**Hand-over after the visit to the rental firm**

They hire out equipment to harbour masters, fish farms and dam operators. They want a small tethered underwater inspection vehicle with a camera and a gripper. Hirers get an hour's instruction, so units hit walls, sit in silt and are dragged over quays. The depot rinses them between hires.

What they need:
- 150 units a year.
- Depth 100 m, IP68, in salt and fresh water.
- It must fit their transport case, 650 × 450 × 350 mm inside, with the gripper shut.
- At most 15 kg in air, so one person can launch it.
- 0.5 m/s ahead with a slack tether.
- Grip with 90 N, open to at least 120 mm, and bring up 1 kg (weight in water). The pilot must see the gripper at work.
- A lifting point on top, good for 220 N.
- If power fails, it comes up by itself.
- The depot must be able to change a damaged thruster within an hour, with hand tools.

What it connects to: their isolated surface panels give 380 V DC, 440 W continuous and 2.5 A at peak. The panel holds the fuse, insulation monitor and stop button. The tether has five cores: two for supply, one earth and one data pair.

Money: they will pay about 8,000 dollars a unit, which leaves us 4,000 to build it. We are a sheet-cutting and turning shop with two assemblers. Tooling made only for this product may cost 10,000 dollars in all.

---

## What the brief works out to

- **Pressure:** 100 m of water is 1 MPa on every seal and wall.
- **Power:** 440 W at the panel, through a 96 % converter, is 35 A at 12 V.
- **Lifting the load:** 1 kg in water needs 9.8 N of upward thrust.
- **Speed:** at 0.5 m/s a front of 0.39 × 0.28 m with a drag coefficient of 1 meets 14 N.
- **Hard use:** anything that breaks should be a cheap piece held by ordinary screws.

## Layout

| Choice | Option | Result |
|---|---|---|
| Body | One moulded shell | Large moulds would take the tooling money, and one crack scraps the shell |
| | Welded alloy frame | Jigs and welding labour; a bent tube can't be swapped |
| | **Routed plates round a float and a housing** | No tooling for the plates; each is a spare part |
| Thrusters | Three, one of them upright | The upright one belongs on the centreline, where the housing lies |
| | Six, with sideways drive | 49 A, or 49 × 12 / 0.96 = 613 W: over 440 W |
| | **Two upright, two aft** | 35 A, or 438 W; no sideways drive |
| Float | Solid block | About 3.4 litres more to hold down, so some 16 kg in all: over 15 kg |
| | **Crown 21 mm thick on a skirt** | About 12 kg |
| Gripper drive | Servo on the jaws | 2 × 90 N × 75 mm = 13.5 N m, far beyond a small servo |
| | **Gear motor and screw** | Holds its grip without current |

The float sits on top and the ballast under the bottom plate. This puts the centre of buoyancy an estimated 42 mm above the centre of mass.

## Frame and lifting path

Apart from two arches, the frame's plates are all 12 mm HDPE. It doesn't corrode, is slightly lighter than water and takes M5 threads in its edges. Two side plates close the frame, each with 19 screws.

The lifting eye passes through the float on a spacer, so the foam carries none of the 220 N. It screws into an aluminium bar under the crowns of two arches, 145 mm apart. At the eye's thread the bar sees 220 × 49 × 96 / 145 = 7.1 N m, which is 43 MPa. An arch's crown could see 36 MPa if the housing doesn't brace its legs. That is above HDPE's 25, so both arches are cut from 6061-T6, which yields near 240.

## Keeping 1 MPa out of the electronics

The housing is a Ø125 aluminium tube with a 3 mm wall, 2.5 mm under the grooves that locate it. Hoop stress there is 1 × 62.5 / 2.5 = 25 MPa. The usual short-tube formula puts buckling near 8 MPa. Two O-rings seal each flange.

Converter and motor controllers sit on an aluminium tray that butts on the rear flange, so their heat reaches the water there. Tray, flange and cap come out as one unit.

## Thrusters, and a plate in the way

| Axis | Needed | Available |
|---|---|---|
| Each propeller | 25 N: jet at 2.1 m/s, 26 W | 0.22 N m at 2700 rpm, 62 W at the shaft |
| Camera tilt | Under 0.01 N m | 0.06 N m rated |
| Gripper screw | 0.5 N m for 930 N on the rod | 0.5 N m limit; motor stalls at 0.73 N m |

A sealed motor drives each propeller directly. The shaft runs in two 607 bearings and two lip seals with grease between them; the outer seal keeps sand from the inner one. At peak ahead the shaft carries 42 N of thrust and 28 N of water pressure. Both push it inward, so the nose bearing's press fits must hold 70 N. Its K7 seat can come out loose, so the outer ring needs retaining compound or a tighter seat.

The upright thrusters blow down on the bottom plate when climbing. A clear Ø95 hole would remove a screw of the surge stand, only 44 mm from the jet's axis. I cut a grille of four slots under each instead. About a quarter of the duct's area stays covered, and I estimate 30 to 37 N of climb from the pair.

## Gripper and camera

An M6 screw of greased bronze pulls a stainless rod: 0.5 N m / (0.20 × 2.68 mm) = 930 N, where 0.20 is the thread's slope and friction together. The rod's pin works both jaws 17 mm from their pivots, so each gets 465 N × 17 mm = 7.9 N m. That is 105 N at 75 mm before friction, and 90 N is claimed. A 13.5 mm stroke opens each jaw by 38°, with the tips 133 mm apart.

Disc springs on both sides of the screw's collar absorb the motor's run-out after its current is cut. Otherwise the screw could jam at the end of its travel.

The gripper stays shut without current, and more than about 0.2 kg in it would take the vehicle down. So when power fails, a capacitor pack under the tray opens the jaws, but only where the depth sensor reads over half a metre: in air the load could hit someone. Opening takes 3.5 A for 0.2 s and then 1.5 A for at most 3 s, while control board and computer draw 0.8 A: 0.7 + 3 × 2.3 = 7.6 A s. From 4.2 F that costs 1.8 V, which leaves the motor more than 9 V. The pack needs two minutes to charge before a dive.

The camera tilts behind a dome, 133 mm above the gripper. The work lies 39° below its horizon.

## Pieces and processes

| Pieces | Material | Process, and what it asks |
|---|---|---|
| Plates, decks, keel, saddles, stands, brackets | HDPE | Routed from one sheet thickness; inside corners suit a 6 mm cutter |
| Float | Rigid foam | Two-part mould, painted; 2° draft outside, 3° inside the skirt |
| Housing, thruster bodies, lamps, gripper body | Aluminium 6061-T6 | Turned, most then drilled or milled; anodised |
| Jaws, arches | Aluminium 6061-T6 | Milled from plate; anodised |
| Propeller shaft; push rod | Stainless 316 | Turned; the shaft is also ground and chromed |
| Lead screw | Phosphor bronze | Turned; bore broached |
| Duct; its spider | Acetal; PBT-GF30 | Turned; moulded with draft on the arms |
| Propellers, camera cradle, servo mount, tray foot | PA12 | Powder-printed, no tooling |
| Lifting bar; ballast and trim weights | 6061-T6; 316 | Sawn from flat bar |
| Gripper strap | Aluminium 5052-H32 | Laser-cut and bent |
| Tray; control board | 6061-T6; FR4 | Routed; surface-mounted |

Only the float and the spider need moulds. Motors, bearings, seals, dome, converter, capacitor pack, computer, camera, servo and connectors are bought.

## Leads, assembly and service

Seven leads end in keyed plugs at the rear cap. Hooks in the saddles and screwed ties keep them off the propellers. The tether is shackled to the lifting bar, so its connector takes no pull.

Thrusters, gripper and housing are built and tested on the bench. Bottom plate, keel and stands come first, then the surge thrusters, gripper, housing, decks, arches and float. The side plates follow with the upright thrusters already mounted, then the lifting eye, the plugs and the trim weights.

To change a thruster, the depot unplugs it, cuts the ties round its lead, takes out 17 screws to free the side plate, and opens two hose clamps. A peg sets the new one in place.

Four trim weights sit under the rails. Fresh water lifts 12.3 litres × 25 g = 0.31 kg less, so all four come off.

## Check against the brief

- **Case:** met; 581 × 396 × 303 mm over jaws, screw heads and eye, within 650 × 450 × 350 mm.
- **Mass, 15 kg:** to be weighed. The pieces add up to about 12 kg.
- **100 m, IP68:** to be tested; the shaft seals and dome are rated 15 bar, the glands and sockets 30 bar. The tether connector carries 380 V, so it too is one rated 30 bar.
- **0.5 m/s:** to be tested; 50 N against 14 N. The aft thrusters lie about 70 mm below the centre of drag, so half thrust lifts the nose some 20°. When the attitude sensor shows that much, software eases the thrust, which leaves about 25 N against the 14 N.
- **Grip 90 N:** to be tested. The jaw's slotted tail is the most stressed place, at an estimated 216 MPa. That is close to the yield of 240, and a hard object can raise the rod's pull to 1000 N. Its fatigue must be worked out; a wider tail or a stronger alloy is the way out.
- **Opening 120 mm:** met, 133 mm.
- **Bringing up 1 kg:** to be tested; the thrust suffices on paper, but the load tips the nose down about 27°. There 30 N × cos 27° = 27 N is left against 9.8 N. Moving a fore ballast weight to the spare station eases the tilt a little.
- **Gripper in view:** met; the work lies 39° down, and the camera tilts 90° both up and down. Near ±90° of tilt the dome's ring hides part of the picture.
- **Lifting 220 N:** to be tested. The bar sees 43 MPa and an arch's crown at most 36 MPa, and their 6061-T6 yields near 240 MPa.
- **Rising without power:** to be tested. With empty jaws it should rise, and the capacitor pack opens them. The load is lost, also when the panel's stop button is pressed under water. If more than about 0.2 kg stays caught on the jaws, the vehicle goes down and must be hauled in. That misses the brief and stays open: it takes a weight that drops off, or the rental firm's word that hauling in will do.
- **Salt and fresh water:** trim to be set in a pool. There is no anode, so life at sea depends on the rinsing. One must be added, unless a long soak in salt water shows that it can be spared.
- **Panel:** to be tested. Uncapped, the converter takes 438 W at full load, and the tether's own loss of a few watts uses up the 440 W or slightly more. Software therefore caps the thrusters' throttle so that the continuous load stays within 34 A: 34 × 12 / 0.96 = 425 W leaves 15 W for the tether, and costs a little thrust. Nothing on board measures that current, so the cap is set with a wattmeter at the panel. The peak is 55 × 12 / 0.96 / 380 = 1.8 A, within 2.5 A. The connector has a pole for each of the five cores; the earth goes to cap and tray, the data pair to the modem.
- **Thruster change within an hour:** to be tested.
- **4,000 dollars, and 10,000 for tooling:** not costed. Routed sheet, printed propellers and only two moulds serve them, but quotes must settle both before release.
- **150 a year:** not shown; the two assemblers' hours have to be timed on the first units.
- **Walls, silt and quays:** to be tested. The acrylic dome stands 7 mm ahead of the float, so it needs a guard if knocks crack it.

The throttle cap, the easing of thrust and the opening of the jaws are software, and must work before the first hire.

design.py (build123d, millimetres) builds the pieces and their assembly, and ends with product, the parts list, where each made piece names the folder of its shop programs. Its other words: bodies: what moves as one, the first standing still; joins: how the copies of a body hold; joints: a tree, each at 0 in the pose drawn; loops: pins that close a linkage; couples: gears, screws, belts and cables; cables: drawn only; order: each copy with the way it comes from, and how far; show: about six seconds of the product at work; along: threaded on before the wire is fixed; yearly: how many are made in a year; spec: the ratings, loads, sizes and flows of such a product; drives: what moves each axis; tools: tool points with their payload; balances: it walks, flies, swims or balances. Part 1 of 4:

FILE: design.py
"""Open-frame inspection ROV with gripper. x to port, y aft from the float's nose, z up from the feet."""

import functools
import math

from build123d import *


# ---------------------------------------------------------------- outlines and sections


def both_sides(half):
    """An outline that is symmetric about x = 0, from the corners of its +x half."""
    return half + other_side(half)


def other_side(corners):
    return [(-c[0], *c[1:]) for c in reversed(corners)]


def outline(corners):
    """A face from corners (x, y), or (x, y, radius) where the corner is rounded."""
    face = Face(Wire.make_polygon([c[:2] for c in corners]))
    for x, y, radius in (c for c in corners if len(c) > 2):
        face = face.fillet_2d(radius, [face.vertices().sort_by_distance((x, y, 0))[0]])
    return face if face.normal_at().Z > 0 else -face


def chamfered(profile):
    """The points of a turned profile (diameter, z), with each corner (diameter, z, chamfer) broken."""
    points = []
    for k, (d, z, *size) in enumerate(profile):
        for other in (profile[k - 1], profile[k + 1]) if size else ():
            step = size[0] / math.hypot((other[0] - d) / 2, other[1] - z)
            points.append((d + (other[0] - d) * step, z + (other[1] - z) * step))
        points += [] if size else [(d, z)]
    return points


def half_section(outside, inside=()):
    """The face to revolve about z. Both profiles run toward +z."""
    points = list(dict.fromkeys(chamfered(outside) + chamfered(inside)[::-1]))
    return Face(Wire.make_polygon([(d / 2, 0, z) for d, z in points]))


def band(d0, d1, z0, z1):
    """The section of a plain ring or groove."""
    return half_section([(d1, z0), (d1, z1)], [(d0, z0), (d0, z1)])


def place(origin, z_dir=(0, 0, 1), x_dir=None):
    return Plane(origin=origin, z_dir=z_dir, x_dir=x_dir).location


def on_circle(diameter, count, first=0):
    turns = [math.radians(first + 360 * k / count) for k in range(count)]
    return [(diameter / 2 * math.cos(a), diameter / 2 * math.sin(a)) for a in turns]


UP, DOWN, PORT, STARBOARD, AFT, FORE = (0, 0, 1), (0, 0, -1), (1, 0, 0), (-1, 0, 0), (0, 1, 0), (0, -1, 0)
SIDES = (1, -1)

# ---------------------------------------------------------------- standard sizes

CLEAR = {2: 2.4, 2.2: 2.4, 2.5: 2.75, 3: 3.4, 4: 4.5, 5: 5.5, 10: 10.2, 14: 14.2}  # clearance holes
TAPPING_HOLE = {2: 1.6, 2.2: 1.8}  # for thread-forming screws in nylon
PITCH = {2: 0.4, 2.5: 0.45, 3: 0.5, 4: 0.7, 5: 0.8, 6: 1, 10: 1.5, 14: 1.5}
BUTTON_HEAD = {3: (5.7, 1.65, 2), 4: (7.6, 2.2, 2.5), 5: (9.5, 2.75, 3)}  # ISO 7380: across, high, key
CAP_HEAD = {2.5: (4.5, 2.5, 2), 3: (5.5, 3, 2.5)}  # ISO 4762
SUNK_HEAD, SUNK_UNDER = {3: (6.7, 1.85, 2), 5: (11.2, 3.1, 3)}, {3: 0.3, 5: 1}  # ISO 10642, and how far each lies under the surface
LARGE_WASHER = (5.3, 15, 1)  # ISO 7093 M5
BEARING_607, FIXED_SEAT, SLIDING_SEAT = (7, 10.8, 19, 6), 18.99, 19.02  # bore, over the inner ring, outside, width; its seats are K7 and G7
THRUST_BEARING, THRUST_RACE = (6, 14, 5), 1.4  # F6-14M: bore, outside, height; one race. The balls are drawn with the shaft's race
# Cross dowels M5. HDPE creeps, so their screws are locked by a nylon patch and not by preload, and are drawn up with only 0.5 N m over its drag
DOWEL_D = 10
GLAND_M, GLAND_HEAD, GLAND_SHORT, GLAND_LONG = 10, 10, 8, 14  # compression glands and bulkhead sockets M10 x 1.5
GLAND_PLAY = 0.3  # a gland is bought for its lead, and its mouth is so much wider
CORD, GLAND_GROOVE = 1.5, 1.2  # small O-rings, and the depth that they are squeezed to

# Screwed caps of thrusters and gripper: a land with an O-ring, a relief, then a fine thread
CAP_LAND, CAP_RELIEF, CAP_LENGTH, CAP_PITCH, CAP_SEAL_AT, CAP_GROOVE = 6, 2, 14, 1, 3, 2.1


def spigot(thread, z, way):
    """A cap's spigot from its shoulder at z, listed toward +z. The land is 1 larger than the thread, less play."""
    steps = [(thread + 0.9, 0), (thread + 0.9, CAP_LAND), (thread, CAP_LAND), (thread, CAP_LENGTH, 0.7)]
    return [(d, z + way * s, *c) for d, s, *c in steps][::way]


def spigot_grooves(thread, z, way):
    seal = (thread + 1 - 2 * GLAND_GROOVE, CAP_SEAL_AT - CAP_GROOVE / 2, CAP_SEAL_AT + CAP_GROOVE / 2)
    relief = (thread - 1.6, CAP_LAND, CAP_LAND + CAP_RELIEF)
    return [(d, *sorted((z + way * a, z + way * b))) for d, a, b in (seal, relief)]


def socket(thread, z, way):
    """The mouth that takes such a spigot: lead-in, seal bore, thread and run-out."""
    minor = thread - 1.1 * CAP_PITCH
    steps = [(thread + 1.8, 0), (thread + 1, 1), (thread + 1, CAP_LAND + 0.5), (thread, CAP_LAND + 1),
             (thread, CAP_LENGTH + 1), (minor, CAP_LENGTH + 1), (minor, CAP_LENGTH + 3.5)]
    return [(d, z + way * s) for d, s in steps][::way]


# Pushed caps, which must not turn: a land with two countersunk M3 screws across it, then a step down to the O-ring
PUSH_LAND, PUSH_LENGTH, PUSH_SEAL_AT, PUSH_SCREW_AT, PUSH_THREAD, PUSH_PLAY = 9, 17, 13, 4.5, 4.2, 0.1


def push_spigot(land, z, way):
    d = land - PUSH_PLAY
    steps = [(d, 0), (d, PUSH_LAND - 0.5), (d - 1, PUSH_LAND), (d - 1, PUSH_LENGTH, 0.5)]
    return [(d, z + way * s, *c) for d, s, *c in steps][::way]


def push_grooves(land, z, way):
    middle = z + way * PUSH_SEAL_AT
    return [(land - 1 - 2 * GLAND_GROOVE, middle - CAP_GROOVE / 2, middle + CAP_GROOVE / 2)]


def push_socket(land, z, way):
    """The O-ring passes the screw holes untouched, and is squeezed by the ramp behind them."""
    steps = [(land + 0.8, 0), (land, 0.5), (land, PUSH_LAND + 0.2), (land - 1, PUSH_LAND + 1.7), (land - 1, PUSH_LENGTH + 1), (land - 2, PUSH_LENGTH + 2)]
    return [(d, z + way * s) for d, s in steps][::way]


def push_holes(d, z, way):
    return [place((0, s * d / 2, z + way * PUSH_SCREW_AT), (0, s, 0)) for s in SIDES]


# ---------------------------------------------------------------- main axes

SHEET = 12
HALF_WIDTH = 183  # to the inner face of a side plate
BOTTOM_Z, DECK_Z = 15, 196
BOTTOM_TOP, DECK_TOP = BOTTOM_Z + SHEET, DECK_Z + SHEET
MIDSHIP = 200
HULL_D, HULL_Z = 125, 176
HULL_SEAT = 124  # saddles and arches stand in grooves of the housing, so it cannot slide
HEAVE_X, HEAVE_Z = 143, 56
SURGE_X, SURGE_Y, SURGE_Z = 99, 184, 92
LAMP_X, LAMP_Y, LAMP_Z = 126, 62, 225
TILT_Y = 35
GRIP_Y, GRIP_Z = -55, 43

# ---------------------------------------------------------------- frame

NOTCH_R = 54  # round the heave ducts
POST_HALF, RAIL_TOP, WINDOW_TOP, SIDE_TOP = 17, 38, 181, 273
FOOT_GAPS, FOOT_GAP, FOOT_HIGH = (110, 206, 302), 60, 8
SIDE_OUTLINE = [(63, 0, 4),
                *[c for y in FOOT_GAPS for c in ((y, 0, 2), (y + 4, FOOT_HIGH, 4), (y + FOOT_GAP - 6, FOOT_HIGH, 4), (y + FOOT_GAP, 0, 2))],
                (388, 0, 4), (427, SIDE_TOP, 38), (MIDSHIP + 60, SIDE_TOP, 20), (MIDSHIP + 52, 208, 30), (MIDSHIP + 22, 184, 30),
                (MIDSHIP - 22, 184, 30), (MIDSHIP - 52, 208, 30), (MIDSHIP - 60, SIDE_TOP + 2, 20), (66, 263, 200), (3, 230, 50), (-1, 180, 60)]
SIDE_WINDOWS = [
    [(23, WINDOW_TOP, 6), (69, RAIL_TOP, 6), (MIDSHIP - POST_HALF, RAIL_TOP, 6), (MIDSHIP - POST_HALF, 156, 15), (MIDSHIP - 57, WINDOW_TOP, 15)],
    [(MIDSHIP + POST_HALF, RAIL_TOP, 6), (373, RAIL_TOP, 6), (393, 155, 100), (393, WINDOW_TOP, 6), (MIDSHIP + 57, WINDOW_TOP, 15),
     (MIDSHIP + POST_HALF, 156, 15)],
    [(54, 213, 6), (126, 213, 6), (121, 247, 5), (61, 234, 10)],
    [(280, 213, 5), (402, 213, 12), (404, 247, 14), (280, 247, 5)]]
BOTTOM_SCREWS_Y = (80, 146, 224, 302, 368)
DECK_SCREWS_Y = (23, 84, 136, 264, 328, 385)
FLOAT_SCREWS = ((26, 229), (72, 252), (121, 261), (281, 261), (322, 261), (370, 261))
BRACKET_SCREWS_Z = (107, 147)
EDGE_SCREWS = [*[(y, BOTTOM_Z + SHEET / 2) for y in BOTTOM_SCREWS_Y], *[(y, DECK_Z + SHEET / 2) for y in DECK_SCREWS_Y]]
BRACKET_SCREWS = [(MIDSHIP, z) for z in BRACKET_SCREWS_Z]
SIDE_HOLES = [*EDGE_SCREWS, *BRACKET_SCREWS, *FLOAT_SCREWS]
EDGE_THREAD = 20  # depth of the M5 threads in the plates' edges

SPINE, RAIL_X = 22, 157
BAY_X, BAY_Y = 128, (169, 198)  # the heave lead's loop dips into this end of the fore window
BOTTOM_OUTLINE = both_sides([(18, -18, 3), (18, -5, 4), (170, 35, 10), (HALF_WIDTH, 58), (HALF_WIDTH, 394)])
BOTTOM_WINDOWS = [[(36, 23, 4), (RAIL_X, 61, 4), (RAIL_X, BAY_Y[1], 4), (BAY_X, BAY_Y[1], 4), (BAY_X, BAY_Y[0], 6), (36, 77, 6)],
                  [(SPINE, 95, 4), (101, 174, 4), (SPINE, 208, 4)],
                  [(SPINE, 228, 6), (70, 228, 6), (84, 256, 6), (RAIL_X, 256, 6), (RAIL_X, 372, 6), (SPINE, 372, 6)]]
# A grille lets each heave thruster's jet through. It leaves a land under the surge stand, a boss round each side screw and a cross bar aft
GRILLE_X, GRILLE_PITCH, GRILLE_ROWS, GRILLE_RIB, GRILLE_R, GRILLE_BOSS = 110, 22, 2, 3, 3.5, 8
GRILLE_SPANS = [((GRILLE_X, BAY_X - GRILLE_RIB), BAY_Y),
                *[((GRILLE_X, RAIL_X), (BAY_Y[1] + k * GRILLE_PITCH + GRILLE_RIB, BAY_Y[1] + (k + 1) * GRILLE_PITCH)) for k in range(GRILLE_ROWS)],
                ((RAIL_X + GRILLE_RIB, HALF_WIDTH - GRILLE_RIB), (BOTTOM_SCREWS_Y[1] + GRILLE_BOSS, BOTTOM_SCREWS_Y[2] - GRILLE_BOSS))]
GRILLE_SLOTS = [[(x0, y0, GRILLE_R), (x1, y0, GRILLE_R), (x1, y1, GRILLE_R), (x0, y1, GRILLE_R)] for (x0, x1), (y0, y1) in GRILLE_SPANS]
BED_W, BED_DEEP, BED_Y = 11.5, 2, (-18, 80)  # the groove whose edges centre the gripper
GRIP_KEY_Y = 6  # a screw from below keys the gripper against roll and push, and is its second hold
STRAP_Y, STRAP_SCREW_X = 35, 26.5

DECK_INNER, DECK_LENGTH, LAMP_NOTCH = 66, 396, (42, 25)
DECK_OUTLINE = [(DECK_INNER, 0, 4), (LAMP_X - LAMP_NOTCH[0] / 2, 0, 1), (LAMP_X - LAMP_NOTCH[0] / 2, LAMP_NOTCH[1], 4),
                (LAMP_X + LAMP_NOTCH[0] / 2, LAMP_NOTCH[1], 4), (LAMP_X + LAMP_NOTCH[0] / 2, 0, 1), (HALF_WIDTH, 0),
                (HALF_WIDTH, MIDSHIP - NOTCH_R), (HEAVE_X - NOTCH_R, MIDSHIP - NOTCH_R, NOTCH_R - 1),
                (HEAVE_X - NOTCH_R, MIDSHIP + NOTCH_R, NOTCH_R - 1), (HALF_WIDTH, MIDSHIP + NOTCH_R),
                (HALF_WIDTH, DECK_LENGTH), (DECK_INNER, DECK_LENGTH, 4)]
DECK_WINDOWS = [[(88, y0, 8), (155, y0, 8), (155, y1, 8), (88, y1, 8)] for y0, y1 in ((76, 128), (312, 378))]  # flood and drain the float
DECK_LEAD_Y = 88  # the lamp's lead goes down here

# Ties with a screw eye hold the leads to the frame, clear of the propellers
TIE_W, TIE_T, TIE_HEAD_L, TIE_HEAD_W, TIE_HEAD_H, TIE_HOLE, TIE_EYE_T = 4.8, 1.3, 8, 10.6, 5.6, 5.3, 1.9
THRUSTER_LEAD, LAMP_LEAD, GRIP_LEAD, BUNDLE = 6.5, 4.5, 4, 13.5


def tie_reach(bundle):
    """How far a bundle's axis lies beside the tie's screw, and off the face that it is screwed to."""
    return bundle / 2 + TIE_HEAD_H + TIE_HOLE, (bundle + TIE_T + TIE_HEAD_L) / 2


LEADS_X, LEADS_Y, LEADS_Z, COIL_X, COIL_Y = 94.5, 362, DECK_Z - tie_reach(BUNDLE)[1], 172, 292  # the bundle, and the surge lead's spare turn
DECK_TIES = [(x - tie_reach(BUNDLE)[0], y) for x, y in ((LEADS_X, LEADS_Y), (COIL_X, COIL_Y))]
GRIP_LEAD_X, GRIP_LEAD_Z = -SHEET / 2 - tie_reach(GRIP_LEAD)[1], 62
KEEL_TIES = [(y, GRIP_LEAD_Z + tie_reach(GRIP_LEAD)[0]) for y in (237, 312)]

CRADLES_Y = (151, 296)
CRADLE_SCREW_X, SADDLE_DOWEL_Z, SADDLE_DEEP, SADDLE_LOW, SADDLE_LUG = 76, 184, 21, 100, (20, 82)
LEAD_SLIT = 6  # a lead is pressed into a saddle's hook through this gap under the deck
SADDLE_HOOK = [(74, 156, 10), (116, 156, 10), (116, DECK_Z - LEAD_SLIT, 3), (109, DECK_Z - LEAD_SLIT, 3), (109, 164, 6), (86, 164, 6), (86, DECK_Z)]
SADDLE_OUTLINE = [(-SHEET / 2, SADDLE_LOW + 4, 3.2), (1, SADDLE_LOW + 4, 3.2), (1, SADDLE_LOW),  # a relief for the cutter
                  (22, SADDLE_LOW, 40), (56, 118, 60), *both_sides(SADDLE_HOOK), (-56, 118, 60), (-SHEET / 2 - SADDLE_LUG[0], 102, 6),
                  (-SHEET / 2 - SADDLE_LUG[0], SADDLE_LUG[1], 4), (-SHEET / 2, SADDLE_LUG[1])]
ARCH_GAP, ARCH_SHOULDER, ARCH_TOP = 1.5, 222, 261  # the gap stays open, so the screws squeeze the housing
ARCH_OUTLINE = both_sides([(85, DECK_TOP + ARCH_GAP), (85, ARCH_SHOULDER, 1), (64, ARCH_SHOULDER, 4), (34, ARCH_TOP, 30)])
# The lifting bar hangs under the arches' crowns. It takes the eye's pull past the foam, and the tether's at the stern,
# 100 above the ducts; the housing's key runs in a groove of its underside
BAR_W, BAR_T, BAR_Z, BAR_Y, TETHER_EYE = 16, 10, 239, (143, 412), (402, 8)
BAR_TOP, KEYWAY, KEYWAY_Y = BAR_Z + BAR_T, (6, 3), 353
ARCH_NOTCH = both_sides([(BAR_W / 2 + 3.2, HULL_Z), (BAR_W / 2 + 3.2, BAR_TOP, 3.2)])

KEEL_TOP, KEEL_SCREW_Z, KEEL_DOWELS_Y, KEEL_DOWEL_Z = 112, 91, (184, 290), 38
KEEL_SEAT = SHEET / 2 + 4  # half the notch that a saddle stands in
KEEL_OUTLINE = [(163, BOTTOM_TOP), (318, BOTTOM_TOP), (332, KEEL_TOP, 4),
                *[c for y in CRADLES_Y[::-1] for c in ((y + KEEL_SEAT, KEEL_TOP, 1), (y + KEEL_SEAT, SADDLE_LOW, 3.5),
                                                       (y - KEEL_SEAT, SADDLE_LOW, 3.5), (y - KEEL_SEAT, KEEL_TOP, 1))], (118, KEEL_TOP, 4)]
KEEL_WINDOWS = [[(173, 53, 4), (228, 53, 4), (228, 92, 4), (166, 92, 4), (158, 80, 4)], [(246, 53, 4), (280, 53, 4), (280, 92, 4), (246, 92, 4)]]

CAN_D = 42
HEAVE_CLAMPS, SURGE_CLAMPS = (36, 104), (50, 104)  # along a thruster from its tail
CLAMP_W, CLAMP_T, CLAMP_WEB, CLAMP_SLOT = 9, 1.6, 12, 15  # the band's rubber sleeve keeps it tight, and its steel off the aluminium
# A can lies in a bed of its own radius, and a peg keeps it from sliding and turning
CAN_BED, PEG, PEG_Z, PEG_HOLE, PEG_SOCKET = 0.8, (4, 10), HEAVE_CLAMPS[0], (3.9, 8.2), (4.1, 2)
BRACKET_Z, BRACKET_DOWEL_X, BRACKET_FACE = (78, 174), 173.5, HEAVE_X + CAN_D / 2 - CAN_BED  # behind the post
BRACKET_DEEP = 14  # the screw holes are blind, so no tip can reach the can
BRACKET_OUTLINE = [(BRACKET_FACE, BRACKET_Z[0], 2), (HALF_WIDTH, BRACKET_Z[0]),
                   *[c for z in (HEAVE_Z + s for s in HEAVE_CLAMPS) for c in (
                       (HALF_WIDTH, z - CLAMP_SLOT / 2), (HEAVE_X + CAN_D / 2 + CLAMP_WEB, z - CLAMP_SLOT / 2, 3.2),
                       (HEAVE_X + CAN_D / 2 + CLAMP_WEB, z + CLAMP_SLOT / 2, 3.2), (HALF_WIDTH, z + CLAMP_SLOT / 2))],
                   (HALF_WIDTH, BRACKET_Z[1]), (BRACKET_FACE, BRACKET_Z[1], 2)]
STAND_BED, STAND_DOWELS_Y, STAND_DOWEL_Z, STAND_SLOT_H = SURGE_Z - CAN_D / 2, (206, 240), 38, 7
STAND_Y, STAND_TOP = (186, 304), STAND_BED + CAN_BED
STAND_SLOTS = [[(SURGE_Y + s + a * CLAMP_SLOT / 2, STAND_BED - CLAMP_WEB - b * STAND_SLOT_H, 3.2) for a, b in ((-1, 0), (-1, 1), (1, 1), (1, 0))]
               for s in SURGE_CLAMPS]
STAND_OUTLINE = [(STAND_Y[0], BOTTOM_TOP), (254, BOTTOM_TOP), (STAND_Y[1], 44, 8), (STAND_Y[1], STAND_TOP, 3), (STAND_Y[0], STAND_TOP, 3)]

# As weighted it lies level and is 0.2 kg light at sea, so that it rises if the power fails; its centre of mass is 42 under that of buoyancy.
# All four trim weights come off for fresh water. Each rail has room for five, and a pair moved by one hole tips it 0.4 degrees
BALLAST, TRIM_WEIGHT, BALLAST_PITCH = (40, 12, 75), (25, 10, 48), 25  # wide, thick, long
BALLAST_Y, SPARE_Y = (50, 127, 345), 232  # under the spine; one of the two fore weights moves to the spare station to balance a load in the jaws
TRIM_ROWS = ((63, 4), (235, 6))  # blind threads under each rail, fore and aft of the grille: the first one, and how many
TRIM_X, TRIM_THREAD, TRIM_FITTED = 170, 8.3, (1, 5)  # each weight's fore hole; all lie clear of the heave jets
TRIM_Y = [first + k * BALLAST_PITCH for first, count in TRIM_ROWS for k in range(count)]
TRIM_HOLES = [(s * TRIM_X, y) for s in SIDES for y in TRIM_Y]
TRIM_AT = [(s * TRIM_X, TRIM_Y[k] + BALLAST_PITCH / 2) for s in SIDES for k in TRIM_FITTED]
BALLAST_HOLES = [(0, y + s * BALLAST_PITCH / 2) for y in (*BALLAST_Y, SPARE_Y) for s in SIDES]
FOOT_HOLES = [*[(0, y) for y in KEEL_DOWELS_Y], *[(s * SURGE_X, y) for s in SIDES for y in STAND_DOWELS_Y]]
FOOT_DEEP = 20  # screw holes in the lower edges of keel and stands

# ---------------------------------------------------------------- float

FLOAT_TOP, FLOAT_LENGTH, FLOAT_EDGE, FLOAT_DRAFT = 281, 388, 8, 2
WINDOW_DRAFT = 3  # in the lamps' tunnels and inside the skirt, since the mould's halves shut on each other where these walls run out
FLOAT_PLAY = 0.5  # to each side plate at its foot; the inserts stand out to the plate, and the screws clamp on them
FLOAT_HALF = HALF_WIDTH - FLOAT_PLAY
CREST_Y, BROW, BROW_FOOT = 125, (24, 272), (-3, 256)  # the top curves down to the lobes, and rolls over their fronts
RIDGE_LENGTH, RIDGE_R, RIDGE_HIGH = 140, 8, 1.2  # along the middle of the top, fading out at both ends
FLARE_R = 26  # round the heave inlets
FLOAT_PLAN = both_sides([(60, 56, 16), (64, -1, 12), (FLOAT_HALF, -1, 12), (FLOAT_HALF, MIDSHIP - NOTCH_R, 12),
                         (HEAVE_X - NOTCH_R, MIDSHIP - NOTCH_R, NOTCH_R - 1), (HEAVE_X - NOTCH_R, MIDSHIP + NOTCH_R, NOTCH_R - 1),
                         (FLOAT_HALF, MIDSHIP + NOTCH_R, 12), (FLOAT_HALF, FLOAT_LENGTH, 12)])
# A solid crown on a skirt that is thicker aft. The flat ceiling runs out through the open stern, so all air leaves at a launch nose down
CEILING, FLOAT_WALL, FLOAT_SIDE, STERN_SIDE = 260, 10, 17, 44
FLOAT_ROOM = both_sides([(60 + FLOAT_WALL, 56 + FLOAT_WALL, 24), (64 + FLOAT_WALL, FLOAT_SIDE, 5), (HALF_WIDTH - FLOAT_SIDE, FLOAT_SIDE, 5),
                         (HALF_WIDTH - FLOAT_SIDE, MIDSHIP - NOTCH_R - FLOAT_WALL, 5),
                         (HEAVE_X - NOTCH_R - FLOAT_WALL, MIDSHIP - NOTCH_R - FLOAT_WALL - 4, 62),
                         (HEAVE_X - NOTCH_R - FLOAT_WALL, MIDSHIP + NOTCH_R + FLOAT_WALL + 4, 45),
                         (HALF_WIDTH - STERN_SIDE, MIDSHIP + NOTCH_R + FLOAT_WALL, 5), (HALF_WIDTH - STERN_SIDE, FLOAT_LENGTH + FLOAT_WALL)])
CROWN_POCKET = (92, 15, ARCH_TOP + 4 - CEILING)  # over each arch
TUNNEL_D, TUNNEL_Z, TUNNEL_LENGTH, TUNNEL_BLEND, HULL_ARCH_D = 47, 229, 24, 2.5, 130
INSERT_D, INSERT_HOLE, INSERT_L = 10, 10.2, 12  # bonded in for the side screws
EYE_RING, EYE_WIRE, EYE_COLLAR, EYE_LENGTH, SPACER_D = 21, 4, (13, 4), 40, 10

# ---------------------------------------------------------------- pressure housing; its turned pieces have +z aft

TUBE_Y, TUBE_LENGTH, TUBE_BORE, TUBE_SEAT, SEAT_DEEP = 52, 298, 119, 120, 24
FLANGE_T, FLANGE_SPIGOT, FLANGE_BORE, FRONT_BORE, FLANGE_FIT = 8, 22, 102, 108, TUBE_SEAT - PUSH_PLAY
HULL_CORD, HULL_GROOVE_D, HULL_GROOVE_W, HULL_SEALS_AT = 3, 115.2, 4, (12, 18)
# Three screws across a land hold each flange. The land is wider than the free O-rings, which pass its holes untouched both ways and are
# squeezed by the ramp behind it. With the screws out, two screwdrivers in the pry slots open the housing
TUBE_LAND, LAND_LENGTH, TUBE_RAMP, TUBE_SCREWS, TUBE_SCREW_AT, TUBE_THREAD = 122, 7.5, 2.5, 3, 4.5, 5.2
TUBE_MOUTH, FLANGE_LAND = TUBE_LAND + 0.7, TUBE_LAND - PUSH_PLAY
PRY_D, PRY_W, PRY_DEEP = 20, 2.5, 4
PRY_X = (HULL_D + PRY_D) / 2 - PRY_DEEP
TUBE_END = [(TUBE_MOUTH, 0), (TUBE_LAND, 1), (TUBE_LAND, LAND_LENGTH), (TUBE_SEAT, LAND_LENGTH + TUBE_RAMP), (TUBE_SEAT, SEAT_DEEP), (TUBE_BORE, SEAT_DEEP + 1)]
FLANGE_STEPS = [(FLANGE_LAND, 0), (FLANGE_LAND, LAND_LENGTH - 0.5), (FLANGE_FIT, LAND_LENGTH + 0.5), (FLANGE_FIT, FLANGE_SPIGOT, 1)]
TUBE_OUTSIDE = [(TUBE_MOUTH, 0), (HULL_D, 0, 0.3), (HULL_D, TUBE_LENGTH, 0.3), (TUBE_MOUTH, TUBE_LENGTH)]
TUBE_INSIDE = [*TUBE_END, *[(d, TUBE_LENGTH - z) for d, z in TUBE_END[::-1]]]
TUBE_GROOVES = [(HULL_SEAT, y - TUBE_Y - SHEET / 2 - 0.3, y - TUBE_Y + SHEET / 2 + 0.3) for y in CRADLES_Y]
DOME_D, DOME_WALL, DOME_NECK, DOME_RIM = 74, 3, 15, (86, 4)
DOME_BORE, FACE_PLATE = DOME_D - 2 * DOME_WALL, 11
FRONT_OUTSIDE = [(DOME_BORE + 1, -FLANGE_T), (HULL_D, -FLANGE_T, 1), (HULL_D, 0, 0.4), *FLANGE_STEPS, (FRONT_BORE + 1, FLANGE_SPIGOT)]
FRONT_INSIDE = [(DOME_BORE + 1, -FLANGE_T), (DOME_BORE, 0.5 - FLANGE_T), (DOME_BORE, FACE_PLATE - FLANGE_T, 0.5), (FLANGE_BORE, FACE_PLATE - FLANGE_T),
                (FLANGE_BORE, LAND_LENGTH + 0.5, 0.5), (FRONT_BORE, LAND_LENGTH + 0.5), (FRONT_BORE, FLANGE_SPIGOT - 0.5), (FRONT_BORE + 1, FLANGE_SPIGOT)]
FRONT_GROOVES = [(HULL_GROOVE_D, s - HULL_GROOVE_W / 2, s + HULL_GROOVE_W / 2) for s in HULL_SEALS_AT]
FACE_CORD, FACE_GROOVE, DOME_SEAL_D, DOME_GROOVE_W = 2, 1.6, 74, 2.8
RING_D, RING_T, RING_SINK = 115, 7, (6, 3.2)
RING_GAP = 0.3  # to the flange, so that the ring bears on the dome's rim
RING_OUTSIDE = [(DOME_D + 2, -RING_T), (RING_D, -RING_T, 1), (RING_D, 0, 0.4), (DOME_RIM[0] + 1.2, 0)]
RING_INSIDE = [(DOME_D + 2, -RING_T), (DOME_D + 0.6, 0.7 - RING_T), (DOME_D + 0.6, RING_GAP - DOME_RIM[1]),
               (DOME_RIM[0] + 0.4, RING_GAP - DOME_RIM[1]), (DOME_RIM[0] + 0.4, -0.4), (DOME_RIM[0] + 1.2, 0)]
RING_HOLES, FLANGE_THREAD = on_circle(96, 6, 15), 7.5
LIP_T, LIP_BORE, CAP_SEAL_D, CAP_SEAT = 6, 70, 102, 107.6
DRAIN_D, DRAIN_AT = 5, (0, 48)  # through the foot of the lip: a leak at the cap runs on to the stern's probe
REAR_OUTSIDE = [(LIP_BORE + 1, -FLANGE_SPIGOT), *[(d, -z, *c) for d, z, *c in FLANGE_STEPS[::-1]], (HULL_D, 0, 0.4), (HULL_D, FLANGE_T, 0.4),
                (CAP_SEAT, FLANGE_T)]
REAR_INSIDE = [(LIP_BORE + 1, -FLANGE_SPIGOT), (LIP_BORE, 0.5 - FLANGE_SPIGOT), (LIP_BORE, LIP_T - FLANGE_SPIGOT, 0.5), (FLANGE_BORE, LIP_T - FLANGE_SPIGOT),
               (FLANGE_BORE, FLANGE_T - FACE_GROOVE, 0.3), (CAP_SEAT, FLANGE_T - FACE_GROOVE), (CAP_SEAT, FLANGE_T)]
REAR_GROOVES = [(d, -b, -a) for d, a, b in FRONT_GROOVES]
COVER_T, COVER_PILOT = 5, 3
COVER_OUTSIDE = [(0, -COVER_PILOT), (FLANGE_BORE - 0.1, -COVER_PILOT, 0.5), (FLANGE_BORE - 0.1, 0), (HULL_D, 0, 0.4), (HULL_D, COVER_T, 0.8), (0, COVER_T)]
COVER_HOLES, COVER_THREAD = on_circle(114, 6, 15), 6
KEY_HOLE = place((0, -HULL_D / 2, FLANGE_T / 2), FORE)  # a screw's head on top of the rim finds the lifting bar's groove before the O-rings grip
PORTS, TETHER_M = on_circle(70, 9, 90), 14  # the first port is the lowest
GRIP_PORT, SURGE_PORTS, HEAVE_PORTS, LAMP_PORTS, DEPTH_PORT, VENT_PORT = 0, (8, 1), (6, 3), (7, 2), 5, 4
SOCKET_HEAD, PLUG_SLEEVE, ELBOW_AT, ELBOW_REACH = 14, (15, 7, 19), 25, 18  # keyed elbow plugs with a locking sleeve
COVER_Y = TUBE_Y + TUBE_LENGTH + FLANGE_T
# The earth comes to a blind thread in the cap. From there the cap, tube and ring screws carry it on to both flanges, the tube and the dome ring:
# all these threads and seats are masked from the anodising, and sealed with conductive paste
CAP_EARTH, EARTH_THREAD = place((-4, 19, -COVER_PILOT), DOWN, AFT), 5

# The tray is a plate that butts on the rear flange's lip, with thermal paste, and comes out with it; its front end slides on a foot.
# Converter and controllers lie next to that joint: their 25 W reach the water through about 1 K/W. Heights are from the housing's axis
TRAY_T, TRAY_TOP, TRAY_Y = 6, -6, (66, TUBE_Y + TUBE_LENGTH - FLANGE_SPIGOT)
TRAY_UNDER, TRAY_HALF, TRAY_SCREWS_X, TRAY_THREAD = TRAY_TOP - TRAY_T, 56, (39, 46), 7
TRAY_OUTLINE = both_sides([(18, TRAY_Y[0], 3), (38, 78, 4), (38, 248, 6), (TRAY_HALF, 266, 4), (TRAY_HALF, TRAY_Y[1])])
TRAY_WINDOWS = [both_sides([(half, y0, 5), (half, y1, 5)]) for half, y0, y1 in ((26, 100, 164), (16, 174, 242))]
SKID_Y, SKID_T, SKID_PLAY, SKID_LUG, SKID_HALF = 90, 4, 0.2, (9, 3), (20, 42)
SKID_HOLES = [(s * 14, SKID_Y - SKID_LUG[0] / 2) for s in SIDES]
MOUNT_HOLES = [(s * 10, 72) for s in SIDES]
BOARD, BOARD_Y, BOARD_T, BOARD_SPACER = (76, 90), 125, 1.6, 5
BOARD_HOLES = [(s * (BOARD[0] / 2 - 4), t * (BOARD[1] / 2 - 4)) for s in SIDES for t in SIDES]
COMPUTER, COMPUTER_Y = (56, 85), 216
COMPUTER_HOLES = [(s * 24.5, y) for s in SIDES for y in (-39, 19)]
COMPUTER_PARTS = [(0, -8, 15, 15, 5), (-18, 32.5, 16, 20, 13), (1, 34, 14, 17, 15), (19, 34, 14, 17, 15), (-24.5, -10, 5, 46, 8)]
MODEM, MODEM_Y, MODEM_SPACER = (64, 46), 288, 25  # raised, so that the computer's plugs have room beneath it
MODEM_HOLES = [(s * 28.5, t * 19.5) for s in SIDES for t in SIDES]
MODEM_PARTS = [(-17, 12.5, 16, 21, 13), (8, -6, 14, 14, 3), (0, 18, 10, 10, 10)]
BOARD_POSTS, COMPUTER_POSTS, MODEM_POSTS = ([(x, y0 + y) for x, y in holes]
                                            for y0, holes in ((BOARD_Y, BOARD_HOLES), (COMPUTER_Y, COMPUTER_HOLES), (MODEM_Y, MODEM_HOLES)))
CONVERTER, CONVERTER_Y, UNIT_EAR = (58, 61, 20), 286, 3  # a half brick on its base plate
CONVERTER_HOLES = [(s * 24.15, t * 25.4) for s in SIDES for t in SIDES]
TERMINALS, TERMINALS_Y, TERMINALS_PITCH = (76, 40, 16), 212, 68
UNDER_HOLES = [*[(x, CONVERTER_Y + y) for x, y in CONVERTER_HOLES], *[(s * TERMINALS_PITCH / 2, TERMINALS_Y) for s in SIDES]]
CONTROLLER, CONTROLLER_X, CONTROLLER_Y = (17, 34, 7), 44, 287  # the heave pair above the tray, the surge pair under it
EARTH_AT, TAG_T, TAG_BARREL, TAG_LENGTH = (10, 316), 0.75, 3.3, 9
DRYER, DRYER_AT = (30, 20, 8), (0, SKID_Y + SKID_T, HULL_Z - 32)  # on the foot, which stays cool
PACK, PACK_Y = (64, 50, 17), 132  # under the tray, across its fore window: it opens the jaws if the power fails
COMPASS, COMPASS_AT = (15, 15, 3), (0, SKID_Y, HULL_Z - 36)  # far from the heavy currents
PROBE, PROBE_Z = (14, 5, 3), HULL_Z - 56  # at the bottom of the tube, one at each end, so that a leak is found nose down and nose up
BOW_PROBE, STERN_PROBE = (0, SKID_Y + SKID_T, PROBE_Z), (0, TRAY_Y[1], PROBE_Z)  # on the foot, and on the rear flange's lip under its drain
SOCKETS = {"supply": (24, 34), "gripper": (-20.6, 39.6), "computer": (8, 7), "lamp 1": (30, 22), "lamp 2": (-30, 22),  # on the control board
           "motor 1": (31, -2), "motor 2": (-31, -2), "motor 3": (31, -14), "motor 4": (-31, -14),
           "depth": (30, 10), "stern leak": (-30, 10), "bow leak": (-31, -26), "compass": (30, -27), "servo": (-14, -38), "release": (22, -8)}

# ---------------------------------------------------------------- camera; sizes from the tilt axis

SERVO_CASE, SERVO_EARS, SERVO_UP, SERVO_DOWN, SERVO_AXIS = (22.8, 12.2), (32.3, 2.5, 27.8), 6.8, 15.9, 6.1
SERVO_COLLAR, SERVO_SPLINE, SERVO_X = (11.6, 4), (4.8, 3), 5.7
SERVO_MID = SERVO_CASE[0] / 2 - SERVO_AXIS
SERVO_HOLES_Y = [SERVO_MID + s * SERVO_EARS[2] / 2 for s in SIDES]
SPLINE_TOP = SERVO_X + SERVO_UP + SERVO_COLLAR[1] + SERVO_SPLINE[1]
HORN_HUB, HORN_T, HORN_REACH, HORN_W, HORN_X = 7.2, 1.5, 15, (5.3, 3.6), (SPLINE_TOP - 2.5, SPLINE_TOP + 1.2)
MOUNT_T, MOUNT_HIGH, MOUNT_FOOT = 6, 17, (28, 11, 3)
CAMERA_FRAME, CAMERA_WINDOW, FRAME_BACK, FRAME_T = (38, 34), (24, 22), 16.5, 3
HUB_D, HUB_X, ARM_HIGH, HORN_PLAY = 14, (18.5, 22.5), 9, 0.2
CAMERA_BOARD, CAMERA_PITCH, LENS_D, LENS_LENGTH = 32, 28, 12, 11
CAMERA_BOSS = (5, 2)
CAMERA_FACE = FRAME_BACK - CAMERA_BOSS[1]

# ---------------------------------------------------------------- thruster; z from the tail face toward the propeller

CAN_Z, CAN_THREAD, TAIL_LAND = (6, 120), 38, 36
STATOR_D, STATOR_Z, WINDINGS, ROTOR_D, AIR_GAP = 36, (46, 86), (32, 7), 17, 0.4
CAN_OUTSIDE = [(TAIL_LAND + 0.8, CAN_Z[0]), (CAN_D, CAN_Z[0], 0.3), (CAN_D, CAN_Z[1], 0.3), (CAN_THREAD + 1.8, CAN_Z[1])]
CAN_INSIDE = [*push_socket(TAIL_LAND, CAN_Z[0], 1), (TAIL_LAND - 2, STATOR_Z[0]), (STATOR_D + 0.05, STATOR_Z[0]),
              (STATOR_D + 0.05, CAN_Z[1] - CAP_LENGTH - 4.5), *socket(CAN_THREAD, CAN_Z[1], -1)]
TAIL_END, TAIL_RECESS, NOSE_BEARING_Z, NOSE_THROAT = CAN_Z[0] + PUSH_LENGTH, 16, 136, 13
# The nose bearing locates the shaft. The tail bearing is pressed on it, and slides in its greased seat, so the caps can't pinch the balls
TAIL_BEARING_Z, END_FLOAT = TAIL_END - BEARING_607[3], 0.3
TAIL_FLOOR = TAIL_BEARING_Z - END_FLOAT
TAIL_OUTSIDE = [(GLAND_M, 0), (CAN_D, 0, 2), (CAN_D, CAN_Z[0], 0.3), *push_spigot(TAIL_LAND, CAN_Z[0], 1), (20, TAIL_END)]
TAIL_INSIDE = [(GLAND_M, 0), (GLAND_M, GLAND_SHORT), (TAIL_RECESS, GLAND_SHORT), (TAIL_RECESS, TAIL_FLOOR), (SLIDING_SEAT, TAIL_FLOOR),
               (SLIDING_SEAT, TAIL_END - 0.5), (20, TAIL_END)]
TAIL_GROOVES = push_grooves(TAIL_LAND, CAN_Z[0], 1)
LEAD_SLOT = (5, 12.5, 9)  # width, reach and floor of the way for the motor's leads past the bearing
NOSE_FACE, NOSE_PILOT, NOSE_END = 130, 24, 160
LIP_SEAL = (6, 16, 7)  # two in a row with grease between them: the outer one keeps the sand from the inner one
NOSE_START, NOSE_SHOULDER, SEAL_Z = CAN_Z[1] - CAP_LENGTH, NOSE_BEARING_Z + BEARING_607[3], NOSE_END - 2 * LIP_SEAL[2] - 0.5
NOSE_OUTSIDE = [(21, NOSE_START), *spigot(CAN_THREAD, CAN_Z[1], -1), (CAN_D, CAN_Z[1], 0.3), (CAN_D, NOSE_FACE, 0.3), (NOSE_PILOT, NOSE_FACE),
                (NOSE_PILOT, NOSE_END, 1.5), (LIP_SEAL[1] + 0.6, NOSE_END)]
NOSE_INSIDE = [(21, NOSE_START), (20, NOSE_START + 0.5), (20, NOSE_BEARING_Z - 1), (FIXED_SEAT, NOSE_BEARING_Z), (FIXED_SEAT, NOSE_SHOULDER),
               (NOSE_THROAT, NOSE_SHOULDER), (NOSE_THROAT, SEAL_Z), (LIP_SEAL[1], SEAL_Z), (LIP_SEAL[1], NOSE_END - 0.8), (LIP_SEAL[1] + 0.6, NOSE_END)]
NOSE_GROOVES = spigot_grooves(CAN_THREAD, CAN_Z[1], -1)
NOSE_HOLES, NOSE_THREAD = on_circle(35, 2, 45), 6.5
SHAFT_D, JOURNAL, SHAFT_END, SHAFT_THREAD_Z, PIN_Z, DRIVE_PIN, PIN_SINK = 9, BEARING_607[0], 198, 189, 170, (2, 12), 2.8
TRACK_D, TRACK_Z = LIP_SEAL[0], NOSE_SHOULDER + 1  # hard-chromed for the seals, and thinner than the journal, so the bearing passes it untouched
SHAFT_SHOULDER = TAIL_BEARING_Z + BEARING_607[3]
SHAFT_OUTSIDE = [(0, TAIL_BEARING_Z), (JOURNAL, TAIL_BEARING_Z, 0.4), (JOURNAL, SHAFT_SHOULDER), (SHAFT_D, SHAFT_SHOULDER, 0.2),
                 (SHAFT_D, NOSE_BEARING_Z, 0.2), (JOURNAL, NOSE_BEARING_Z), (JOURNAL, TRACK_Z - 0.5), (TRACK_D, TRACK_Z),
                 (TRACK_D, SHAFT_THREAD_Z - 3.5), (5, SHAFT_THREAD_Z - 2), (5, SHAFT_END, 0.6), (0, SHAFT_END)]
SHAFT_GROOVES = [(3.8, SHAFT_THREAD_Z - 2, SHAFT_THREAD_Z)]
DUCT_D, DUCT_BORE, DUCT_Z, DUCT_SCREW_Z = 92, 85, (158, 202), 164
DUCT_OUTSIDE = [(DUCT_BORE + 2, DUCT_Z[0]), (DUCT_D, DUCT_Z[0], 0.6), (DUCT_D, DUCT_Z[1], 0.4), (DUCT_BORE + 3.4, DUCT_Z[1])]
DUCT_INSIDE = [(DUCT_BORE + 2, DUCT_Z[0]), (DUCT_BORE, DUCT_Z[0] + 2), (DUCT_BORE, DUCT_Z[1] - 14), (DUCT_BORE + 3.4, DUCT_Z[1])]
ARMS, STRUT_T, PAD_W, SPIDER_DRAFT = 4, 3.8, 4.6, 0.6
SPIDER_SEAT, SPIDER_END, SLEEVE_D = NOSE_FACE + 3, 150, 28.8
PAD_R, PAD_Z = (DUCT_BORE / 2 - 7, DUCT_BORE / 2 - 0.1), (145, DUCT_SCREW_Z + 3.5)  # inside the duct, for its screws
STRUT_EDGE = [(CAN_D / 2 - 1, NOSE_FACE + 1), (DUCT_D / 2 - 1, DUCT_Z[0] - 3)]  # radius and height along the arms' leading edge
PROP_D, HUB_Z, PROP_HUB, BLADES, PROP_PITCH = 82, (168, 190), 16, 3, 62
BLADE_SECTIONS = [(6, 14, 3.4), (15, 21, 2.8), (25, 28, 2.2), (34, 29, 1.8), (42, 21, 1.5)]  # radius, chord, thickness

# ---------------------------------------------------------------- lamp; z forward from the rear face

LAMP_D, LAMP_THREAD, LAMP_NECK, LAMP_FACE, LAMP_FLOOR = 38, 36, 36, 48, 38
LAMP_FLAT, LAMP_SCREWS_Z, LAMP_SCREW_DEEP = LAMP_Z - DECK_TOP, (19, 30), 9.5
GLASS, GLASS_SEAT, LAMP_WIRE, LED = (34, 4), 29, 5, (24, 1.6, 7)
LAMP_OUTSIDE = [(GLAND_M, 0), (LAMP_D, 0, 1.5), (LAMP_D, LAMP_NECK), (LAMP_THREAD, LAMP_NECK), (LAMP_THREAD, LAMP_FACE - GLAND_GROOVE, 0.7),
                (GLASS_SEAT, LAMP_FACE - GLAND_GROOVE), (GLASS_SEAT, LAMP_FACE), (LED[0] + 1, LAMP_FACE)]
LAMP_GLAND, GLAND_CORE = (10, 13), GLAND_M - PITCH[GLAND_M]  # tapped and drilled depth
LAMP_INSIDE = [(GLAND_M, 0), (GLAND_M, LAMP_GLAND[0]), (GLAND_CORE, LAMP_GLAND[0]), (GLAND_CORE, LAMP_GLAND[1]), (LAMP_WIRE, LAMP_GLAND[1] + 1.05),
               (LAMP_WIRE, LAMP_FLOOR), (LED[0] + 1, LAMP_FLOOR), (LED[0] + 1, LAMP_FACE)]
LAMP_GROOVES = [(LAMP_THREAD - 1.6, LAMP_NECK, LAMP_NECK + 2)]
BEZEL_D, BEZEL_Z, BEZEL_MOUTH = 42, (39, 55), 29
BEZEL_OUTSIDE = [(LAMP_THREAD + 1, BEZEL_Z[0]), (BEZEL_D, BEZEL_Z[0], 0.4), (BEZEL_D, BEZEL_Z[1], 1.5), (BEZEL_MOUTH + 4, BEZEL_Z[1])]
BEZEL_INSIDE = [(LAMP_THREAD + 1, BEZEL_Z[0]), (LAMP_THREAD, BEZEL_Z[0] + 0.5), (LAMP_THREAD, LAMP_FACE), (LAMP_THREAD - 1.1, LAMP_FACE),
                (LAMP_THREAD - 1.1, LAMP_FACE + GLASS[1]), (BEZEL_MOUTH, LAMP_FACE + GLASS[1]), (BEZEL_MOUTH, BEZEL_Z[1] - 2), (BEZEL_MOUTH + 4, BEZEL_Z[1])]

# ---------------------------------------------------------------- gripper; z forward from the pivots, y up

GRIP_D, GRIP_THREAD, HEAD_LAND, GRIP_TUBE_Z, GRIP_TAIL = 34, 30, 28, (-127, -23), -130
GEARMOTOR, MOTOR_FACE, MOTOR_BOSS, MOTOR_SHAFT, MOTOR_SEAT = (25, 50), -66, (7, 2.5), (4, 3.5, 12), 3  # a 25D gear motor
MOTOR_HOLES, MOTOR_THREAD, MOTOR_PILOT, MOTOR_SINK, GRIP_BORE = on_circle(17, 2), 6, MOTOR_BOSS[0] + 0.1, 6, 28.5
BULKHEAD_FRONT, BULKHEAD_BORE = MOTOR_FACE + 10, 8.4
GRIP_KEY_HOLE, GRIP_KEY_THREAD = place((0, -GRIP_D / 2, GRIP_Y - GRIP_KEY_Y), FORE), 8.2  # blind, in the bulkhead

GRIP_OUTSIDE = [(GRIP_THREAD + 1.8, GRIP_TUBE_Z[0]), (GRIP_D, GRIP_TUBE_Z[0], 0.3), (GRIP_D, GRIP_TUBE_Z[1], 0.3), (HEAD_LAND + 0.8, GRIP_TUBE_Z[1])]
GRIP_INSIDE = [*socket(GRIP_THREAD, GRIP_TUBE_Z[0], 1), (GRIP_BORE, GRIP_TUBE_Z[0] + CAP_LENGTH + 4), (GRIP_BORE, MOTOR_FACE), (MOTOR_PILOT, MOTOR_FACE, 0.3),
               (MOTOR_PILOT, MOTOR_FACE + MOTOR_SEAT), (BULKHEAD_BORE, MOTOR_FACE + MOTOR_SEAT), (BULKHEAD_BORE, BULKHEAD_FRONT),
               (HEAD_LAND - 2, BULKHEAD_FRONT), *push_socket(HEAD_LAND, GRIP_TUBE_Z[1], -1)]
PLUG_END, PLUG_RECESS = GRIP_TUBE_Z[0] + CAP_LENGTH, 25.5  # the motor's end stands in the recess
PLUG_OUTSIDE = [(GLAND_M, GRIP_TAIL), (GRIP_D, GRIP_TAIL, 1.2), (GRIP_D, GRIP_TUBE_Z[0], 0.3), *spigot(GRIP_THREAD, GRIP_TUBE_Z[0], 1), (PLUG_RECESS, PLUG_END)]
PLUG_INSIDE = [(GLAND_M, GRIP_TAIL), (GLAND_M, GRIP_TAIL + GLAND_SHORT), (PLUG_RECESS, GRIP_TAIL + GLAND_SHORT), (PLUG_RECESS, PLUG_END)]
SPANNER_HOLE, SPANNER_PITCH = (3, 4), 23  # a face pin spanner turns the plug, and holds it while the gland is tightened
SPANNER_HOLES = [place((x, y, GRIP_TAIL), DOWN) for x, y in on_circle(SPANNER_PITCH, 2)]
PLUG_GROOVES = spigot_grooves(GRIP_THREAD, GRIP_TUBE_Z[0], 1)
PIVOT_X, PIVOT_D, LOBE_R, HEAD_T, HEAD_BACK, HEAD_FRONT, SLOT_FLOOR = 17, 5, 7, 25, -17, 10, -8.5
HEAD_BAR, HEAD_REAR, ROD_D, ROD_CORD, ROD_SEAL_Z = 50, -47, 12, 2, -15.5
# The screw's collar lies between two stacks of disc springs, which take the rotor's run-out once the processor has cut the motor.
# Closing pulls through the thrust bearing on three discs, which give 0.7. It is cut at 3.5 A and 930 N, ends at 1000 N on a hard object,
# and 0.3 N m undoes that. The first opening after it starts with the full 3.5 A, or 0.5 N m, for 0.2 s
GRIP_SPRING, GRIP_SPRINGS = (8.2, 16, 0.9, 1.22), 3  # DIN 2093 A: bore, outside, thick, high as fitted; free 1.25
SPRING_SHIM = (10, 16, 0.2)  # DIN 988; it saves the aluminium from the disc's rim, and is picked to preload both stacks with about 40 N
SPRING_SEAT, SPRING_FLOOR = GRIP_SPRING[1] + 0.2, -42
RACE_FRONT = SPRING_FLOOR - SPRING_SHIM[2] - GRIP_SPRINGS * GRIP_SPRING[3]
THRUST_Z = RACE_FRONT - THRUST_BEARING[2]
ROD_BORE, PIVOT_SEAT, CHEEK_END = ROD_D + 0.05, PIVOT_D + 0.02, HEAD_BACK - 0.5
ROD_RELIEF = (13, ROD_SEAL_Z + 2.5)  # outside the O-ring the bore stands off the rod, so that no wet crevice can bind it
HEAD_OUTSIDE = [(SPRING_SEAT + 1, HEAD_REAR), (22, HEAD_REAR, 0.5), (22, GRIP_TUBE_Z[1] - PUSH_LENGTH), *push_spigot(HEAD_LAND, GRIP_TUBE_Z[1], -1),
                (GRIP_D, GRIP_TUBE_Z[1], 0.3), (GRIP_D, HEAD_BACK), (HEAD_BAR, HEAD_BACK), (HEAD_BAR, HEAD_FRONT), (ROD_RELIEF[0], HEAD_FRONT)]
HEAD_INSIDE = [(SPRING_SEAT + 1, HEAD_REAR), (SPRING_SEAT, HEAD_REAR + 0.5), (SPRING_SEAT, SPRING_FLOOR), (ROD_BORE, SPRING_FLOOR), (ROD_BORE, ROD_RELIEF[1]),
               ROD_RELIEF, (ROD_RELIEF[0], HEAD_FRONT)]
HEAD_GROOVES = push_grooves(HEAD_LAND, GRIP_TUBE_Z[1], -1)
ROD_GROOVE = (ROD_D + 3.3, ROD_SEAL_Z - 1.35, ROD_SEAL_Z + 1.35)
HEAD_PLAN = both_sides([(GRIP_D / 2 + 1, HEAD_BACK), (PIVOT_X + LOBE_R, -5, 8), (PIVOT_X + LOBE_R, LOBE_R, LOBE_R - 0.5), (10, HEAD_FRONT, 10)])
STROKE, LEAD, SCREW_D, SCREW_ROOT, SCREW_TIP = 13.5, 1, 6, -44.5, -20  # a greased bronze M6 screw, which locks itself
INTERLOCK = 0.8  # once the tips meet, the rod goes on and draws the hook into the fork
JAW_OPEN, JAW_OVER = (math.degrees(math.atan(travel / PIVOT_X)) for travel in (STROKE, INTERLOCK))
# The screw's broached D-bore slides on the motor's shaft, so that no thrust reaches the gears. Opening pushes on two discs between washers.
# It is cut at 2.2 A, or 0.3 N m, twice what the water on the rod takes at 100 m, and less than that frees the screw again
THRUST_WASHER, DISC_SPRING = (8, 14, 0.5), (8.2, 16, 0.6, 1.05)  # DIN 988; DIN 2093 B
DISCS_Z = BULKHEAD_FRONT + THRUST_WASHER[2] + DISC_SPRING[3]  # where their rims meet
COUPLING_D, COUPLING_Z, COLLAR_D, COLLAR_Z = THRUST_WASHER[0] - 0.05, MOTOR_FACE + 6, 11, DISCS_Z + DISC_SPRING[3] + THRUST_WASHER[2]
COUPLING_BORE, COUPLING_FLAT, COUPLING_FLOOR = MOTOR_SHAFT[0] + 0.04, MOTOR_SHAFT[1] - MOTOR_SHAFT[0] / 2 + 0.02, MOTOR_FACE + MOTOR_SHAFT[2] + 1
COUPLING_PILOT, COUPLING_MOUTH, CHIP_ROOM = 3, MOTOR_SHAFT[0] + 0.6, 2.5
SCREW_OUTSIDE = [(COUPLING_MOUTH, COUPLING_Z), (COUPLING_D, COUPLING_Z, 0.3), (COUPLING_D, COLLAR_Z), (COLLAR_D, COLLAR_Z, 0.2), (COLLAR_D, THRUST_Z, 0.2),
                 (SCREW_D, THRUST_Z), (SCREW_D, SCREW_TIP, 0.7), (0, SCREW_TIP)]
SCREW_INSIDE = [(COUPLING_MOUTH, COUPLING_Z), (COUPLING_PILOT, COUPLING_Z + (COUPLING_MOUTH - COUPLING_PILOT) / 2),
                (COUPLING_PILOT, COUPLING_FLOOR + CHIP_ROOM), (0, COUPLING_FLOOR + CHIP_ROOM + 0.3 * COUPLING_PILOT)]
# The screw stays clear of the tap's lead, also when the empty jaws are drawn tight and the discs have given
ROD_Z, TONGUE_ROOT, TONGUE_T, ROD_THREAD, JAW_PIN = (-40, 5), -11.5, 4.6, 24.5, (5, 14)  # from the rod's pin
ROD_DRILLED = ROD_THREAD + 1.5 * LEAD
ROD_OUTSIDE = [(SCREW_D, ROD_Z[0]), (ROD_D, ROD_Z[0], 1), (ROD_D, ROD_Z[1], 1), (0, ROD_Z[1])]
ROD_INSIDE = [(SCREW_D, ROD_Z[0]), (SCREW_D, ROD_Z[0] + ROD_THREAD), (SCREW_D - LEAD, ROD_Z[0] + ROD_THREAD), (SCREW_D - LEAD, ROD_Z[0] + ROD_DRILLED),
              (0, ROD_Z[0] + ROD_DRILLED + 0.3 * (SCREW_D - LEAD))]
JAW_T, JAW_TAIL_T, JAW_PLAY, JAW_STEP_X, FORK_W = 14, 4.5, 0.2, -7, 6
JAW_BORE, JAW_SLOT_W = PIVOT_D + 0.05, JAW_PIN[0] + 0.3  # the pin's ridges pass the slot as it is driven in
FORK_D, FORK_AT, HOOK_TAPER = 40, (-25, 106), ((55, JAW_T / 2), (105, 1.7))  # the fork's root is an arc; the hook thins to its tip
JAW_SLOT = (PIVOT_X - 0.3, math.hypot(PIVOT_X, STROKE) + 0.3)
# The tail is widest round the slot. A waist in its back clears the rod's shoulder, so that opening stops at the slot's end
JAW_TAIL_L, JAW_TAIL_W, JAW_WAIST = 26.5, 13, (-10.5, -4.5, 6.5)
JAW_TAIL = [(-4, JAW_TAIL_W / 2, 5), (-JAW_TAIL_L, JAW_TAIL_W / 2, 5), (-JAW_TAIL_L, -JAW_TAIL_W / 2, 5), (-15, -JAW_TAIL_W / 2, 5), JAW_WAIST]
JAW_OUTLINE = [*JAW_TAIL, (-4, -7, 6), (6.5, -7, 6.5), (10, 30, 150), (7.5, 76, 70), (-2, 97, 22), (0.1 - PIVOT_X, 104.5, 0.8),
               (0.1 - PIVOT_X, 101, 0.8), (-6, 92, 20), (0.5, 74, 50), (1, 32, 120)]  # as shut: x outward, y forward
STRAP_T, STRAP_W, STRAP_BEND, STRAP_END = 2, 14, 2, 35
STRAP_GAP = 0.3  # under the feet: the screws squeeze the gripper into its bed, and the feet seat before they yield

# ================================================================ frame pieces


def blind_thread(d, depth):
    """A tapped hole down from z = 0, with the drill's run-out and point under it."""
    core, drilled = d - PITCH[d], depth + 2 * PITCH[d]
    return half_section([(0, -drilled - 0.3 * core), (core, -drilled), (core, -depth), (d, -depth), (d, 0), (0, 0)])


def blind_hole(d, depth):
    return half_section([(0, -depth - 0.3 * d), (d, -depth), (d, 0), (0, 0)])


SUNK_MOUTH = {d: SUNK_HEAD[d][0] + 2 * under for d, under in SUNK_UNDER.items()}


def sunk_hole(d, depth):
    return half_section([(0, -depth), (CLEAR[d], -depth), (CLEAR[d], (CLEAR[d] - SUNK_MOUTH[d]) / 2), (SUNK_MOUTH[d], 0), (0, 0)])


def sink(section, places):
    """Cuts a hole of that section at each place of the part being built; a place's +z points out of the metal."""
    with Locations(*places):
        add(Solid.revolve(section, 360, Axis.Z), mode=Mode.SUBTRACT)


BOTTOM_EDGE_HOLES = [place((s * HALF_WIDTH, y, SHEET / 2), (s, 0, 0)) for s in SIDES for y in BOTTOM_SCREWS_Y]
DECK_EDGE_HOLES = [place((HALF_WIDTH, y, SHEET / 2), PORT) for y in DECK_SCREWS_Y if abs(y - MIDSHIP) > NOTCH_R]
SADDLE_EDGE_HOLES = [place((s * CRADLE_SCREW_X, DECK_Z, SHEET / 2), AFT) for s in SIDES]
SADDLE_LUG_HOLE = place((-SHEET / 2, KEEL_SCREW_Z, SHEET / 2), PORT)
ARCH_FOOT_HOLES = [place((s * CRADLE_SCREW_X, ARCH_SHOULDER, SHEET / 2), AFT) for s in SIDES]
ARCH_CROWN_HOLE = place((0, ARCH_TOP, SHEET / 2), AFT)
